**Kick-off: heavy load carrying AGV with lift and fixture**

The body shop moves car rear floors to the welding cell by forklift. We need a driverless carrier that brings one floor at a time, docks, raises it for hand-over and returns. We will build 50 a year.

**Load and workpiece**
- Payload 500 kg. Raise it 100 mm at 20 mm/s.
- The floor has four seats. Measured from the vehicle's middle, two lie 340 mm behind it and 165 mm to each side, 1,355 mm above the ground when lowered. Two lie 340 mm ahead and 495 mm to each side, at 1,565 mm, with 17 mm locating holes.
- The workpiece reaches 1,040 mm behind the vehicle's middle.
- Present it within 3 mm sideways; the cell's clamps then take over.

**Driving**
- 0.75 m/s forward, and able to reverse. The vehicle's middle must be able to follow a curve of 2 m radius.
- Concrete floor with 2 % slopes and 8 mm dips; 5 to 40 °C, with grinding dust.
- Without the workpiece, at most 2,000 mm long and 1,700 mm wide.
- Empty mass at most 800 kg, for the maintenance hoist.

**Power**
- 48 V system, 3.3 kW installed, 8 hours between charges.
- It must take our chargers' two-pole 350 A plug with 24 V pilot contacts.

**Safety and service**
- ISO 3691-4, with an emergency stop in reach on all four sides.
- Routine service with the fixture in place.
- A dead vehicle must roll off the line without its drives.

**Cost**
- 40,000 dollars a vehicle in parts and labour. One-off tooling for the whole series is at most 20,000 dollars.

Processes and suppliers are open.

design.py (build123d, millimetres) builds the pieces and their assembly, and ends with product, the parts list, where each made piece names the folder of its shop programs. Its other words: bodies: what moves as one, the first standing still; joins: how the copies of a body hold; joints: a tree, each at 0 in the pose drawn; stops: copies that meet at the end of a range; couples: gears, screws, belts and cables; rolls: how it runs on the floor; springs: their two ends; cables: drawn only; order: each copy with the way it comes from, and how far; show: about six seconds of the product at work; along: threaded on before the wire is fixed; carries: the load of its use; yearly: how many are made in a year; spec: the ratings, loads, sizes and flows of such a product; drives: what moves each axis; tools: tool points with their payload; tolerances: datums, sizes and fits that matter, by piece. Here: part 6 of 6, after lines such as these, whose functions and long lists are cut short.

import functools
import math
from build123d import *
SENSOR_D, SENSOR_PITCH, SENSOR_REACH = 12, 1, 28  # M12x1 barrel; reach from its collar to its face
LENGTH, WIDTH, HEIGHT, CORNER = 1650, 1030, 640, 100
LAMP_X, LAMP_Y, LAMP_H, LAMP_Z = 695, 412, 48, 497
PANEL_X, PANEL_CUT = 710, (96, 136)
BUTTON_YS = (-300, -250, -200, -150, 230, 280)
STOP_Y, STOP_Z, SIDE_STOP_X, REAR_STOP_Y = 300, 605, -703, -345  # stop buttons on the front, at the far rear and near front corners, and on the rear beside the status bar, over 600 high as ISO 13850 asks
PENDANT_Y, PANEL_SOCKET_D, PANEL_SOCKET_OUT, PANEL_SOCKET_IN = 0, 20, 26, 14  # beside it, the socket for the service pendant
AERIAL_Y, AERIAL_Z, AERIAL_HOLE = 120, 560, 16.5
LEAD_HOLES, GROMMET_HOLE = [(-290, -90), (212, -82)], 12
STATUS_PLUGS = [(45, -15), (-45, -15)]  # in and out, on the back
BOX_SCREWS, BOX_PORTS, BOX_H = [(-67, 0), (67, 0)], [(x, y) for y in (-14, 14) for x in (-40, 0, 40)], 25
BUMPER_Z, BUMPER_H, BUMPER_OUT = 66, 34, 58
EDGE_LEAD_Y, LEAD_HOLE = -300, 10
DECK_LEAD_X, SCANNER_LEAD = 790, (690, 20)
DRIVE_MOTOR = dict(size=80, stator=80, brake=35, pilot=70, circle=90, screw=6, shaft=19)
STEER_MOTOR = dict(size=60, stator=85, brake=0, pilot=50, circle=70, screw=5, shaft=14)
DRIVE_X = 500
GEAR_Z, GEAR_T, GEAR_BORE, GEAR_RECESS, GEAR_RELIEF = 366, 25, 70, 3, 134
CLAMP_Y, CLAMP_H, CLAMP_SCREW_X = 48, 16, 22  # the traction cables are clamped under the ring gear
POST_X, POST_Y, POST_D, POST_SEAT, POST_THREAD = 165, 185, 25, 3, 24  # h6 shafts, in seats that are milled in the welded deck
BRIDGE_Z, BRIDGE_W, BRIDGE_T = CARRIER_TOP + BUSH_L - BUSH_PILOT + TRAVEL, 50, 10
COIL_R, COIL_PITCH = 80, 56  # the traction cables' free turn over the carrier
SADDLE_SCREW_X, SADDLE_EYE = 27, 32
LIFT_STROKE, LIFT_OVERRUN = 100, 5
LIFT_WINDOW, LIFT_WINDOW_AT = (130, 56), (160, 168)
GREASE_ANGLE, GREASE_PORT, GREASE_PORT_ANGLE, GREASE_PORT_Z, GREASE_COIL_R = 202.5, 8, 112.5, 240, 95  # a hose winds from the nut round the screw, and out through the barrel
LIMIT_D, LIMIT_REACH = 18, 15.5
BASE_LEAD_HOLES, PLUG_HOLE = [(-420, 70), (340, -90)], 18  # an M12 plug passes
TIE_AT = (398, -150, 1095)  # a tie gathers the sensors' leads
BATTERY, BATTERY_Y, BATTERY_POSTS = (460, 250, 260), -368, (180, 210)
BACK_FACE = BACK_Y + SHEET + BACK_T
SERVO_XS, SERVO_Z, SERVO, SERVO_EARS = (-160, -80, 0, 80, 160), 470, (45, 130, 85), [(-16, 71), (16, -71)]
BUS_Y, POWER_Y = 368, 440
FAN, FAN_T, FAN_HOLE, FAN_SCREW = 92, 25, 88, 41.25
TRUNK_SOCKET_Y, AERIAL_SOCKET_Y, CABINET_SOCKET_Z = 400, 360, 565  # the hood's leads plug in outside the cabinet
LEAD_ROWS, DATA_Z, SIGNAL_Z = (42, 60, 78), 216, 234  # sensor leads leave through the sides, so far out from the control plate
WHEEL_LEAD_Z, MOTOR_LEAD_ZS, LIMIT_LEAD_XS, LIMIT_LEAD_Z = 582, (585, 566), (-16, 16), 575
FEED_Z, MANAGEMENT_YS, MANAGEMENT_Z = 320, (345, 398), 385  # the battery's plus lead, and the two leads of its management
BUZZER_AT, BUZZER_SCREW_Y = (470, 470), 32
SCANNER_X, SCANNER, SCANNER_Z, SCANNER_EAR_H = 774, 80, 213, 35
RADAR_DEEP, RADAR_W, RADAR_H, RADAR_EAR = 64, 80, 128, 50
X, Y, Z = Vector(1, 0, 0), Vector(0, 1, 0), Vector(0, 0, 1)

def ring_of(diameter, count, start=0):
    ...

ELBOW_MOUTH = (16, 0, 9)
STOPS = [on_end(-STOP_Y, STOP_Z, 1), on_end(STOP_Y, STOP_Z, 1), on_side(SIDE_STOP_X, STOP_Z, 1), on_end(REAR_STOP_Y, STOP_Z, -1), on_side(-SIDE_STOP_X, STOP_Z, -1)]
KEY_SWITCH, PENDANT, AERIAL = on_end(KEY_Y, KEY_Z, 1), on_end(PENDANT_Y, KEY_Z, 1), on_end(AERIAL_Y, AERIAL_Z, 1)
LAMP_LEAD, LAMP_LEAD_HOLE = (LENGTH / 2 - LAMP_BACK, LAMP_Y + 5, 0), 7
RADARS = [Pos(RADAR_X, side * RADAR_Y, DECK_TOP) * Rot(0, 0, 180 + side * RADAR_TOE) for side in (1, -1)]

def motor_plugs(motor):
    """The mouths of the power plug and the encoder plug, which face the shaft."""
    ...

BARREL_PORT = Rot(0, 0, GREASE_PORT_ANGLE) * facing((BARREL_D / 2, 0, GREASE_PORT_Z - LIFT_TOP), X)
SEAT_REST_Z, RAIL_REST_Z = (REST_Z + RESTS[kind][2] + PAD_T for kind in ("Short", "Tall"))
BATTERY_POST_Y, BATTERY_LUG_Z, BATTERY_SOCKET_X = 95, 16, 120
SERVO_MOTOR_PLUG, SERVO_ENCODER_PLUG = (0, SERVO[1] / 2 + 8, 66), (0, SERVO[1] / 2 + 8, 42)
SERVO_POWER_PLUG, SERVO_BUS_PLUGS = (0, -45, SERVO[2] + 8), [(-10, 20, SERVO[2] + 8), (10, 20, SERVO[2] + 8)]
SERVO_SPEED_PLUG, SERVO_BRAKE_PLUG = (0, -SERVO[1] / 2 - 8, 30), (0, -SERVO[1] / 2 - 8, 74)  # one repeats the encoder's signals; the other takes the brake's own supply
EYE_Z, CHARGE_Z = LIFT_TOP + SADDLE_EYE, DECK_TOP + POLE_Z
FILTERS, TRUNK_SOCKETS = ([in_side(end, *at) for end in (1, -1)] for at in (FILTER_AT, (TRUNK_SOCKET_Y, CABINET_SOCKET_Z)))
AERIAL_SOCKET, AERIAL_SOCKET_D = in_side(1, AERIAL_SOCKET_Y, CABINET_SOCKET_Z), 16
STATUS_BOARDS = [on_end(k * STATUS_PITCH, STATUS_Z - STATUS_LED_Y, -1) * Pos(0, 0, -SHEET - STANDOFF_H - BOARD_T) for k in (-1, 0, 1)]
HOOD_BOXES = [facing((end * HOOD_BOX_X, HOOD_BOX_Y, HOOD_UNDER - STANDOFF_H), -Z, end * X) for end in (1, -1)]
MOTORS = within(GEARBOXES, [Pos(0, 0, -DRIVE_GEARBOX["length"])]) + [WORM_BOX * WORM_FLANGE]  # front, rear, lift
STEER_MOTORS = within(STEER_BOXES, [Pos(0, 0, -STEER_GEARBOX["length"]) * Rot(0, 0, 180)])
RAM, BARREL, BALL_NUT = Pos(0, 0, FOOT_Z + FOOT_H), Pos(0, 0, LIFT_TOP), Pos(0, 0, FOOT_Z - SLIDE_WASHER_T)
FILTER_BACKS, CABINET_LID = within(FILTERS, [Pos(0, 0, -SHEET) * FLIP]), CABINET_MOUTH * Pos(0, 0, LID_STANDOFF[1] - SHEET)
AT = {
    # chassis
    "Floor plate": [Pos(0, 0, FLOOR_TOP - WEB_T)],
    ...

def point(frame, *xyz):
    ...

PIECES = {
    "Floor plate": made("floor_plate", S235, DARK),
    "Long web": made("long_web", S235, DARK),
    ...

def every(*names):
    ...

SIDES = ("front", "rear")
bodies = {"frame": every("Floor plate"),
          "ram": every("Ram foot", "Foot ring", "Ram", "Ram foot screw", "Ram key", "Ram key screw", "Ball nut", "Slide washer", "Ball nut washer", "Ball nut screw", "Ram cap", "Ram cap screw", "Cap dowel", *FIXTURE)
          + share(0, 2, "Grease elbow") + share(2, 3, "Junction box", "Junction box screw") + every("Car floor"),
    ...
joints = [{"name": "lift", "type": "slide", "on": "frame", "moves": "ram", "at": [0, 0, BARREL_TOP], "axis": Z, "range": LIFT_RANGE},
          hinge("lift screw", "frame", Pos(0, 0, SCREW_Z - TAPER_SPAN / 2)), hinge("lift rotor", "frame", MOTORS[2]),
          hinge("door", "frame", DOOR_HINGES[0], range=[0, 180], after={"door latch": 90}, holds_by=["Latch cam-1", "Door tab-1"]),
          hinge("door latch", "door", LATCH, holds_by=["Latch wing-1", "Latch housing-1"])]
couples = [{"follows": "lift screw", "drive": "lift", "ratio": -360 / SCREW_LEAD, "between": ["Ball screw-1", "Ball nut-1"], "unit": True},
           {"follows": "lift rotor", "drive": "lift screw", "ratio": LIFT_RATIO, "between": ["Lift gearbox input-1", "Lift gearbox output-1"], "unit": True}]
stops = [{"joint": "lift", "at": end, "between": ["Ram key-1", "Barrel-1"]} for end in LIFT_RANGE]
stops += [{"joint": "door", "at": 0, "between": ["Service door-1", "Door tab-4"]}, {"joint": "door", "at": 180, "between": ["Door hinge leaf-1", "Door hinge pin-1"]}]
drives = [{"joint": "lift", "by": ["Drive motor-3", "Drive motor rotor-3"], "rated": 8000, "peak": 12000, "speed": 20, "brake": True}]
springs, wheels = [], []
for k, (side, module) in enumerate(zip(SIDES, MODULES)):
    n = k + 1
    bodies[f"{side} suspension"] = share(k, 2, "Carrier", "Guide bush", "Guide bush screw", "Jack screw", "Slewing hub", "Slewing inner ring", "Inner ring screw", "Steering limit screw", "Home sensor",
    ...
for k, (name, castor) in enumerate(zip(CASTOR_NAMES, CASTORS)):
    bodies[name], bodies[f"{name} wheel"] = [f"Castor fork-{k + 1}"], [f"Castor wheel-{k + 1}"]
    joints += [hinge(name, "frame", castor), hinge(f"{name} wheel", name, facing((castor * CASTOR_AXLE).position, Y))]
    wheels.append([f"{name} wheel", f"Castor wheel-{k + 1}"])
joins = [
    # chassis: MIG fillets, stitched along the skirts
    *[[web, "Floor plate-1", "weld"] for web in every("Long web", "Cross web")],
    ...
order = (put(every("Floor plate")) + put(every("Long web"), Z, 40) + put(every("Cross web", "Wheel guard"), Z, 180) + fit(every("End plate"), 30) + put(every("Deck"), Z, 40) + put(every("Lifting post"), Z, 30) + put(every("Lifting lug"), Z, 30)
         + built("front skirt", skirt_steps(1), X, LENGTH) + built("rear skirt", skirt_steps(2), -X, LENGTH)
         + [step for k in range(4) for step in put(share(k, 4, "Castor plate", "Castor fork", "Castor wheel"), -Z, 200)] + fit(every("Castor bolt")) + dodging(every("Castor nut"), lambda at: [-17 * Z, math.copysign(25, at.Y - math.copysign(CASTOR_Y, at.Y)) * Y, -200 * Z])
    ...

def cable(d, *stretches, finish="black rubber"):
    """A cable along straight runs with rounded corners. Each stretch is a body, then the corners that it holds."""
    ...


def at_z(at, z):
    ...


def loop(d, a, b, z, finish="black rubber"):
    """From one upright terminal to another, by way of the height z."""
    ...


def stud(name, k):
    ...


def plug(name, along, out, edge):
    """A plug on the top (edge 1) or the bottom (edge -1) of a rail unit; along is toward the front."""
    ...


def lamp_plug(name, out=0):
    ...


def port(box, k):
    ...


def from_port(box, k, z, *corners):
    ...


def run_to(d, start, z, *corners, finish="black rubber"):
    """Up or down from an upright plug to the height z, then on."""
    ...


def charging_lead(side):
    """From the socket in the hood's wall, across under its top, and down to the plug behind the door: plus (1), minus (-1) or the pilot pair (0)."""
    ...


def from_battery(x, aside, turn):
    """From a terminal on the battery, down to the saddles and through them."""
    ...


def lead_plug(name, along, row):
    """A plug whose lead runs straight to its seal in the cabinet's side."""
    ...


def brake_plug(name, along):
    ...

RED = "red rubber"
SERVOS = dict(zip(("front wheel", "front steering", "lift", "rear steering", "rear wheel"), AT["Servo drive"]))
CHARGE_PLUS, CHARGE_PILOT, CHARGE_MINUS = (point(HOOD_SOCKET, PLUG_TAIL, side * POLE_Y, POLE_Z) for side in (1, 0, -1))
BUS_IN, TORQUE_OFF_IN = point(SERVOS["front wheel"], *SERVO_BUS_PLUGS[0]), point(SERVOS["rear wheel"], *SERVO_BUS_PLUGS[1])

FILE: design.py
COIL_Y, FAN_LEAD = POWER_Y - 28, point(FILTER_BACKS[0], 0, FAN / 2, FAN_T / 2)

# Supply rails
#   48 V, 125 A: battery, with its internal fuse -> main fuse and isolator, behind the door -> contactor -> bus block, 25 mm2.
#     The bus block feeds five servo drives (20 A, 60 A peak), each through its own fuse and 2 x 4 mm2.
#   Charging: socket -> plug behind the door -> charge contactor -> the isolator's side of the contactor.
#   24 V, 1 A, from the charger, on the pilot contacts: -> the charge contactor's coil, in series with the battery's charge contact, and -> the battery's wake input.
#     So a flat or keyed-off vehicle charges, and the socket is dead without a charger. That contactor's auxiliary contact makes the safety controller hold the drives off.
#   48 V, 10 A: isolator -> control breaker -> converter, which the key switch (off, automatic, hand) turns on and off.
#   24 V, 10 A, of which 5.5 A are used: converter -> safety controller, speed monitor, radio, vehicle controller, sensors, lamp board, fan, and the drives' logic.
#   24 V, 1.5 A: converter -> brake relay -> the brake outputs of both wheel drives and the lift's, which have no other supply.
# Each motor hangs on its own drive by a power cable (3 phases, earth, and the brake's two cores) and an encoder cable; the lift's sensors tell its drive "down" and "up", 7 before the stops.
# The hood's two trunks plug into the cabinet's sides, and the terminal block hands their cores on:
#   stop buttons, the key's mode and the pendant's enabling switch to the safety controller; the key to the converter; touch panel, buttons and part sensors to the vehicle controller;
#   lamps and status bar to the lamp board. The six buttons go by the rear trunk, as stops, key and pendant fill the front one.
# The low scanner, both radars and the safety edges go straight to the safety controller. Its stop is of category 1: the drives ramp down at 1.5 m/s2, watched by the speed monitor;
#   at rest, after 0.6 s at most, or at once if the ramp is missed, two outputs set safe torque off and drop contactor and brake relay, whose feedback is tested before each start.
# The speed monitor reads the encoders of both wheels and both steerings. In automatic it trips the safety controller over 0.75 m/s forward (low scanner), 0.3 m/s in reverse (radars),
#   or 0.15 m/s where the low scanner's field is shortened to dock (the stop takes 20, an edge gives 26; the radars' field never is, as the workpiece overhangs the rear edge); and with the leading wheel steered over 30 degrees, or the trailing one over 5.
#   No sensor watches the flanks, so sideways travel and turns on the spot are locked out. They are for service: key at hand, the pendant's enabling switch held, 0.15 m/s at the load's corner.
# The vehicle controller has Ethernet leads to the slot scanner, which navigates and warns, to the code reader, which docks on floor codes, and to the radio.
# Home sensors and the battery's management go to the vehicle controller, the sounder to the lamp board.
cables = [
    cable(11, ("frame", *from_battery(BATTERY_POSTS[0], -1.5, -205), (270, 250, 310), at_z(stud("Main fuse", 0), 310), stud("Main fuse", 0)), finish=RED),
    loop(11, stud("Main fuse", 1), stud("Isolator", 0), FEED_Z, RED), loop(11, stud("Isolator", 1), stud("Contactor", 0), FEED_Z, RED), loop(11, stud("Contactor", 1), stud("Bus block", 5), 180, RED),
    cable(11, ("frame", *from_battery(BATTERY_POSTS[1], 11, -220), (295, 235, EYE_Z), (295, BUS_Y, EYE_Z), at_z(stud("Bus block", 0), EYE_Z), stud("Bus block", 0))),
    # charging, with the charger's 24 V to the coil, and on to the battery
    charging_lead(1), charging_lead(0), charging_lead(-1), loop(11, stud("Charge contactor", 1), stud("Contactor", 0), 200, RED),
    cable(11, ("frame", CHARGE_PLUS, at_z(stud("Charge contactor", 0), CHARGE_Z), stud("Charge contactor", 0)), finish=RED),
    cable(11, ("frame", CHARGE_MINUS, CHARGE_MINUS + 120 * X, at_z(stud("Bus block", 2), CHARGE_Z), stud("Bus block", 2))),

    cable(4, ("frame", CHARGE_PILOT, CHARGE_PILOT + 95 * X, (-225, POWER_Y, 100), (-203, POWER_Y, 100))),
    cable(4, ("frame", *from_battery(BATTERY_SOCKET_X + 5, -9.5, -190), (292, 215, MANAGEMENT_Z), (292, MANAGEMENT_YS[1], MANAGEMENT_Z), (220, MANAGEMENT_YS[1], MANAGEMENT_Z), (220, MANAGEMENT_YS[1], 80),
              (-160, MANAGEMENT_YS[1], 80), (-160, COIL_Y, 80))),
    cable(6, ("frame", *from_battery(BATTERY_SOCKET_X - 5, -14.5, -180), (280, 215, MANAGEMENT_Z), (280, MANAGEMENT_YS[0], MANAGEMENT_Z), (130, MANAGEMENT_YS[0], MANAGEMENT_Z),
              (105, 325, 372), at_z(plug("Vehicle controller", 0, 58, 1), 372), plug("Vehicle controller", 0, 58, 1))),
    *[cable(9, ("frame", at, at_z(stud("Bus block", k), at.Z), stud("Bus block", k))) for servo, k in zip(SERVOS.values(), (7, 6, 4, 3, 1)) for at in [point(servo, *SERVO_POWER_PLUG)]],
    run_to(4, stud("Charge contactor", 1), 186, (-138, 340, 186), at_z(plug("Control breaker", 0, 51, -1), 186), plug("Control breaker", 0, 51, -1), finish=RED),
    loop(4, plug("Control breaker", 0, 50, 1), plug("Converter", -20, 80, 1), 366, RED), loop(4, stud("Bus block", 2), plug("Converter", -12, 87, -1), 208),
    loop(4, plug("Converter", 0, 80, 1), plug("Safety controller", 0, 80, 1), 366, RED), loop(4, plug("Converter", 10, 62, 1), plug("Radio", -8, 62, 1), 366, RED),
    loop(4, plug("Converter", -10, 45, 1), plug("Vehicle controller", -50, 42, 1), 366, RED),
    loop(4, plug("Radio", 8, 51, -1), plug("Vehicle controller", -45, 51, -1), 232), loop(4, plug("Safety controller", 12, 54, 1), plug("Vehicle controller", -35, 54, 1), 366),
    # the contactor's coil, and the charge contactor's auxiliary contact
    run_to(4, plug("Safety controller", 12, 87, -1), 206, (-18, 395, 206), (150, 395, 206), (150, 395, 100), (150, COIL_Y, 100)),
    run_to(4, plug("Safety controller", 0, 87, -1), 196, (-30, 395, 196), (-180, 395, 196), (-180, 395, 100), (-180, COIL_Y, 100)),
    # brake relay: supply, coils and feedback, and on to the three brakes' outputs
    loop(4, plug("Converter", -22, 87, -1), plug("Brake relay", 0, 87, -1), 225, RED), loop(4, plug("Safety controller", -16, 69, -1), plug("Brake relay", 0, 69, -1), 206),
    loop(4, plug("Brake relay", 0, 74, 1), brake_plug("rear wheel", -5), 375, RED),
    *[loop(4, brake_plug(a, 5), brake_plug(b, -5), 383, RED) for a, b in (("rear wheel", "lift"), ("lift", "front wheel"))],
    # speed monitor: supply, link, and the encoder signals of wheels and steerings
    loop(4, plug("Converter", -18, 36, -1), plug("Speed monitor", 10, 36, -1), 234, RED), loop(4, plug("Safety controller", -14, 36, -1), plug("Speed monitor", -10, 36, -1), 225),
    *[loop(4, point(SERVOS[name], *SERVO_SPEED_PLUG), plug("Speed monitor", along, out, 1), z)
      for name, along, out, z in (("front wheel", 15, 54, 382), ("front steering", 15, 44, 377), ("rear steering", 15, 36, 371), ("rear wheel", -12, 62, 378))],
    run_to(4, plug("Converter", 0, 51, -1), 196, (60, 290, 196), lamp_plug("supply", 44), lamp_plug("supply")),
    run_to(5, plug("Vehicle controller", -40, 36, -1), lamp_plug("inputs").Z, lamp_plug("inputs")),
    run_to(4, plug("Terminal block", 20, 87, 1), 366, (215, 350, 366), at_z(FAN_LEAD, 366), FAN_LEAD),
    cable(4, ("frame", lamp_plug("sounder"), lamp_plug("sounder", 55), (200, 300, 121), (208, 264, 190), (208, 264, SIGNAL_Z), (232, BACK_FACE + LEAD_ROWS[0], SIGNAL_Z), (400, BACK_FACE + LEAD_ROWS[0], SIGNAL_Z),
              (420, 290, 246), (420, 340, 246), (420, BUZZER_AT[1], 222), (BUZZER_AT[0] - 25, BUZZER_AT[1], 222))),
    # from the terminal block
    loop(5, plug("Terminal block", 15, 87, -1), plug("Safety controller", -12, 87, -1), 186), loop(5, plug("Terminal block", -16, 44, 1), plug("Vehicle controller", 25, 44, 1), 370),
    run_to(5, plug("Terminal block", -10, 36, -1), 140, at_z(lamp_plug("lamps", 34), lamp_plug("lamps").Z), lamp_plug("lamps")),
    loop(4, plug("Terminal block", 0, 69, -1), plug("Converter", 22, 87, -1), 178),
    # CANopen from one end, 24 V and safe torque off from the other, from drive to drive
    run_to(5, plug("Vehicle controller", 50, 60, 1), 370, (196, 336, 370), (196, 356, 450), BUS_IN + 26 * Y, BUS_IN),
    run_to(5, plug("Safety controller", -12, 87, 1), 390, (-205, 350, 390), (-205, 350, 455), TORQUE_OFF_IN + 26 * Y, TORQUE_OFF_IN),
    *[cable(5, ("frame", a, a + 26 * Y, b + 26 * Y, b)) for left, right in zip(AT["Servo drive"], AT["Servo drive"][1:]) for a, b in [(point(left, *SERVO_BUS_PLUGS[1]), point(right, *SERVO_BUS_PLUGS[0]))]],
    *[cable(4, ("frame", at, (x, 0, at.Z), (x, 0, LIMIT_LEAD_Z), (x, y, LIMIT_LEAD_Z), (seal, y, LIMIT_LEAD_Z), at_z(end, LIMIT_LEAD_Z), end))
      for sensor, seal, x, y in zip(AT["Limit sensor"][::-1], LIMIT_LEAD_XS, (205, 215), (203, 211))
      for at, end in [(point(sensor, 0, 0, 50 - LIMIT_REACH), point(SERVOS["lift"], -seal, SERVO[1] / 2, 20))]],
    # aerial, inside and outside the cabinet
    run_to(3, plug("Radio", 8, 64, 1), 390, (214, 300, 390), (214, 300, 480), point(AERIAL_SOCKET, 0, 0, -36), point(AERIAL_SOCKET, 0, 0, -PANEL_SOCKET_IN)),
    cable(3, ("frame", point(AERIAL_SOCKET, 0, 0, PANEL_SOCKET_OUT), point(AERIAL_SOCKET, 0, 0, 80), (400, 330, 525), (755, 330, 525), (755, AERIAL_Y, AERIAL_Z), point(AERIAL, 0, 0, -14))),
]
for which, (d, servo_plug, lead_z) in enumerate(zip((9, 6), (SERVO_MOTOR_PLUG, SERVO_ENCODER_PLUG), MOTOR_LEAD_ZS)):
    start, end = point(SERVOS["lift"], *servo_plug), point(MOTORS[2], *motor_plugs(DRIVE_MOTOR)[which])
    x, y = end.X - 40, LIFT_WINDOW_AT[1] - 4 + 11 * which
    cables.append(run_to(d, start, lead_z, (0, y, lead_z), (x, y, lead_z), (x, y, end.Z), end - 40 * X, end))
    for k, (side, way) in enumerate(zip(SIDES, (1, -1))):
        start, end = point(SERVOS[f"{side} steering"], *servo_plug), point(STEER_MOTORS[k], *motor_plugs(STEER_MOTOR)[which])
        drop = Vector(way * (250 + 20 * which), 190 - 8 * which, lead_z)
        cables.append(cable(d, ("frame", start, at_z(start, lead_z), (start.X, drop.Y, lead_z), drop, at_z(drop, 480 - 12 * which)), (f"{side} suspension", at_z(end, 480 - 12 * which), end)))
        start, end = point(SERVOS[f"{side} wheel"], *servo_plug), point(MOTORS[k], *motor_plugs(DRIVE_MOTOR)[which])
        # From the saddle each traction cable winds once round the steering axis, then drops to its clamp: 0.9 m take up the turn of 100 degrees.
        saddle_z, clamp_z = BRIDGE_Z + BRIDGE_T + SADDLE_EYE, GEAR_Z - CLAMP_H / 2
        turn = [(end.X, COIL_R), *[(way * (DRIVE_X + a * COIL_R), b * COIL_R) for a, b in ((-1, 1), (-1, -1), (1, -1), (1, 1))], (end.X, COIL_R)]
        coil = [(x, y, saddle_z - 14 * which - COIL_PITCH * n / 5) for n, (x, y) in enumerate(turn)]
        cables.append(cable(d, ("frame", start, at_z(start, WHEEL_LEAD_Z), (way * 275, start.Y, WHEEL_LEAD_Z), (way * 360, start.Y, saddle_z - 10 * which), (end.X, start.Y, saddle_z - 10 * which), (end.X, POST_Y + 30, saddle_z), (end.X, POST_Y - 30, saddle_z - which), *coil, (end.X, 0, coil[-1][2])),
                            (f"{side} steering", (end.X, 0, clamp_z), (end.X, way * (CLAMP_Y + 15), clamp_z), (end.X, way * (CLAMP_Y + 37), end.Z), end)))
for k, (side, way) in enumerate(zip(SIDES, (1, -1))):
    edge_lead, home_lead = lead_plug("Safety controller", 15 * way, 2), lead_plug("Vehicle controller", 35 * way, 1)
    home, edge_y = point(AT["Home sensor"][k], 0, 0, 50 - SENSOR_REACH), way * EDGE_LEAD_Y
    round_scanners = [(682, edge_lead.Y, SIGNAL_Z), (682, -200, SIGNAL_Z), (722, edge_y, 212)] if k == 0 else [(-690, edge_lead.Y, SIGNAL_Z), (-720, edge_y, SIGNAL_Z)]
    cables += [run_to(4, edge_lead, SIGNAL_Z, *round_scanners, (way * 760, edge_y, SIGNAL_Z), (way * DECK_LEAD_X, edge_y, SIGNAL_Z), (way * DECK_LEAD_X, edge_y, BUMPER_Z), (way * (LENGTH / 2 + 10), edge_y, BUMPER_Z)),
               cable(4, ("frame", home_lead, at_z(home_lead, SIGNAL_Z), (home.X, home_lead.Y, SIGNAL_Z), (home.X, home_lead.Y, 475)), (f"{side} suspension", at_z(home, 475), home))]
    # under the deck: the low scanner in front, the code reader behind
    low_lead, (x, y) = (lead_plug("Safety controller", 6, 0), lead_plug("Vehicle controller", -15, 1))[k], (way * at for at in SCANNER_LEAD)
    cables.append(run_to(6, low_lead, DATA_Z, (x, low_lead.Y, DATA_Z), (x, 150, 232), (x, y, 232), (x, y, 170), (way * (SCANNER_X - SCANNER / 2), y, 170)))
    # a trunk: terminal block to socket, and plug to junction box
    gland, trunk, socket = point(HOOD_BOXES[k], -87, 15, BOX_H / 2), (plug("Terminal block", 18, 50, 1), plug("Terminal block", 4, 84, 1))[k], TRUNK_SOCKETS[k]
    rise = [(trunk.X, trunk.Y, 440), (trunk.X, TRUNK_SOCKET_Y, 520), at_z(point(socket, 0, 0, -47), CABINET_SOCKET_Z)] if k == 0 else [at_z(trunk, 410), (trunk.X, TRUNK_SOCKET_Y, 410), (120, TRUNK_SOCKET_Y, CABINET_SOCKET_Z)]
    cables += [cable(7, ("frame", trunk, *rise, point(socket, 0, 0, -PANEL_SOCKET_IN))),
               cable(7, ("frame", point(socket, 0, 0, PANEL_SOCKET_OUT), point(socket, 0, 0, 55), (way * 305, 350, 625), (way * 272, 200, 625), (way * 272, gland.Y, gland.Z), gland))]
    lamp_x, lamp_y = way * LAMP_LEAD[0], LAMP_LEAD[1]
    cables += [from_port(k, 2, 566, (way * 700, port(k, 2).Y, 566), (way * 770, -300, 530), (way * 770, lamp_y, 530), (way * 770, lamp_y, LAMP_Z), (lamp_x, lamp_y, LAMP_Z)),
               from_port(k, 5, 556, (way * 760, -lamp_y, 556), (way * 760, -lamp_y, LAMP_Z), (lamp_x, -lamp_y, LAMP_Z))]
BUTTON_TAILS, STOP_TAILS, KEY_TAIL = [Vector(PANEL_X, y, HEIGHT - 30) for y in BUTTON_YS], [point(stop, 0, 0, -47) for stop in STOPS], point(KEY_SWITCH, 0, 0, -47)
PENDANT_TAIL, GREASE_ENDS = point(PENDANT, 0, 0, -PANEL_SOCKET_IN), [(point(elbow, *ELBOW_MOUTH), elbow.x_axis.direction) for elbow in AT["Grease elbow"]]
STATUS_INS, STATUS_OUTS = ([point(board, *at, 0) for board in STATUS_BOARDS] for at in STATUS_PLUGS)
cables += [
    from_port(0, 1, 548, (700, port(0, 1).Y, 548), (700, -40, 548), (700, -40, HEIGHT - 32)), from_port(1, 3, 540, at_z(BUTTON_TAILS[0], 540), BUTTON_TAILS[0]),
    *[loop(4, a + 4 * Y, b - 4 * Y, 588) for a, b in zip(BUTTON_TAILS, BUTTON_TAILS[1:])],
    from_port(0, 3, 532, at_z(STOP_TAILS[0] - 25 * X, 532), STOP_TAILS[0] - 25 * X, STOP_TAILS[0]),
    *[cable(4, ("frame", a + 5 * Y, a + Vector(-18, 5, 0), b - 18 * X, b)) for a, b in ((STOP_TAILS[0], KEY_TAIL), (KEY_TAIL, STOP_TAILS[1]))],
    # the stops at the near front corner and on the rear, each in series with its neighbour
    cable(4, ("frame", STOP_TAILS[4], STOP_TAILS[4] + 18 * Y, STOP_TAILS[0] + Vector(-18, -5, 0), STOP_TAILS[0] - 5 * Y)),
    cable(4, ("frame", STOP_TAILS[2] - 5 * X, STOP_TAILS[2] + Vector(-5, -18, 0), STOP_TAILS[3] + 18 * X, STOP_TAILS[3])),
    cable(4, ("frame", KEY_TAIL - 10 * Z, KEY_TAIL + Vector(-18, 0, -10), PENDANT_TAIL - 45 * X, PENDANT_TAIL)),
    # the slot scanner's supply and its Ethernet, and the radars
    *[run_to(6, start, DATA_Z, (x, start.Y, DATA_Z), (x, y, 220), (SCANNER_X - SCANNER / 2, y, 220))
      for start, x, y in ((lead_plug("Safety controller", 6, 2), 708, 12), (lead_plug("Vehicle controller", 15, 1), 699, -12))],
    *[run_to(6, start, DATA_Z, (x, start.Y, DATA_Z), (x, start.Y, z), at_z(top, z), top)
      for radar, row, x, z in zip(RADARS, (0, 2), (-665, -735), (360, 375)) for start, top in [(lead_plug("Safety controller", -6, row), point(radar, 0, 0, RADAR_H))]],
    from_port(1, 1, 548, (SIDE_STOP_X, port(1, 1).Y, 548), (SIDE_STOP_X, 435, 548), (SIDE_STOP_X, 435, STOP_Z), STOP_TAILS[2]),
    from_port(1, 4, 540, (-785, port(1, 4).Y, 540), STATUS_INS[0] + 26 * X, STATUS_INS[0]),
    *[cable(4, ("frame", a, a + 24 * X, b + 24 * X, b)) for a, b in zip(STATUS_OUTS, STATUS_INS[1:])],
]
# Two leads slide through the hood's grommets to the fixture, each from a hanging loop under the hood, and plug into its box; two more rise to the part sensors.
(A_X, A_Y), (B_X, B_Y) = LEAD_HOLES
FIXTURE_GLAND = point(AT["Junction box"][2], -87, 15, BOX_H / 2)
cables += [
    cable(5, ("frame", port(1, 0), at_z(port(1, 0), 520), (A_X + 10, -250, 520), (A_X, A_Y, 520), (A_X, A_Y, 660)),
          ("ram", (*BASE_LEAD_HOLES[0], 685), (*BASE_LEAD_HOLES[0], 743), (-380, 30, 743), (-320, -25, 724), (-190, -25, 724), (-60, 25, 724), (60, -20, 724), (190, 25, 724), (240, 25, FIXTURE_GLAND.Z), FIXTURE_GLAND)),
    cable(5, ("frame", port(0, 0), at_z(port(0, 0), 520), (280, -260, 520), (B_X, B_Y, 520), (B_X, B_Y, 660)), ("ram", (*BASE_LEAD_HOLES[1], 680), (*BASE_LEAD_HOLES[1], 785), at_z(port(2, 0), 785), port(2, 0))),
    *[cable(4, ("ram", port(2, n), at_z(port(2, n), 850), tie - 15 * Z, tie + 12 * Z, at_z(tail, 1148), tail))
      for n, sensor, side in zip((3, 4), AT["Part sensor"], (-1, 1)) for tie in [Vector(TIE_AT) + 2 * side * X] for tail in [point(sensor, 0, 0, 50 - SENSOR_REACH)]],
]
# The grease hose, 4 mm and 250 bar: most of a turn round the screw takes up the lift's stroke.
(NUT_END, NUT_WAY), (BLOCK_END, BLOCK_WAY) = GREASE_ENDS
GREASE_COIL = [(x, y, GREASE_PORT_Z + 8 * (5 - k)) for k, (x, y) in enumerate(ring_of(2 * GREASE_COIL_R, 8, GREASE_PORT_ANGLE + 135)[:6])]
cables.append(cable(4, ("ram", NUT_END, NUT_END + 20 * NUT_WAY), ("frame", *GREASE_COIL, point(BARREL * BARREL_PORT, 0, 0, 25), (-265, 205, 246), (-300, 330, 246), BLOCK_END + 30 * BLOCK_WAY, BLOCK_END), finish="white plastic"))

PAYLOAD = 500
product = {
    "name": "Heavy-load carrying AGV with lift and fixture", "yearly": 50,
    "pieces": PIECES, "bodies": bodies, "joins": joins, "joints": joints, "stops": stops, "couples": couples, "springs": springs, "drives": drives,
    "rolls": {"along": X, "wheels": wheels},
    "tools": [{"on": "Car floor-1", "at": [0, 0, SEAT_REST_Z], "payload_kg": PAYLOAD}],  # over the ram, level with the lower rests
    # Dowel holes are reamed through these pieces while they are screwed together, before coating; each fork, barrel and ram stays a matched set
    "tolerances": {"together": [["Ring gear", "Chain cheek"], ["Ring gear", "Motor cheek"], ["Lift plate", "Barrel"], ["Ram", "Ram cap"], ["Ram cap", "Base plate"], ["Ram", "Base plate"]]},
    "carries": [{"on": every("Rest pad"), "newtons": PAYLOAD * 9.81}],
    "cables": cables, "order": order,
    "show": [{"move": {"roll": -600}, "seconds": 2, "steady": True}, {"move": {"lift": LIFT_STROKE}, "seconds": 1.5}, {"move": {"front steering": 90, "rear steering": 90}, "seconds": 1},
             {"move": {"front steering": 0, "rear steering": 0}, "seconds": 1}, {"move": {"lift": 0}, "seconds": 1.5}],
    "spec": {"grams": 600000, "volts": 48, "watts": 3300, "run_hours": 8},
}
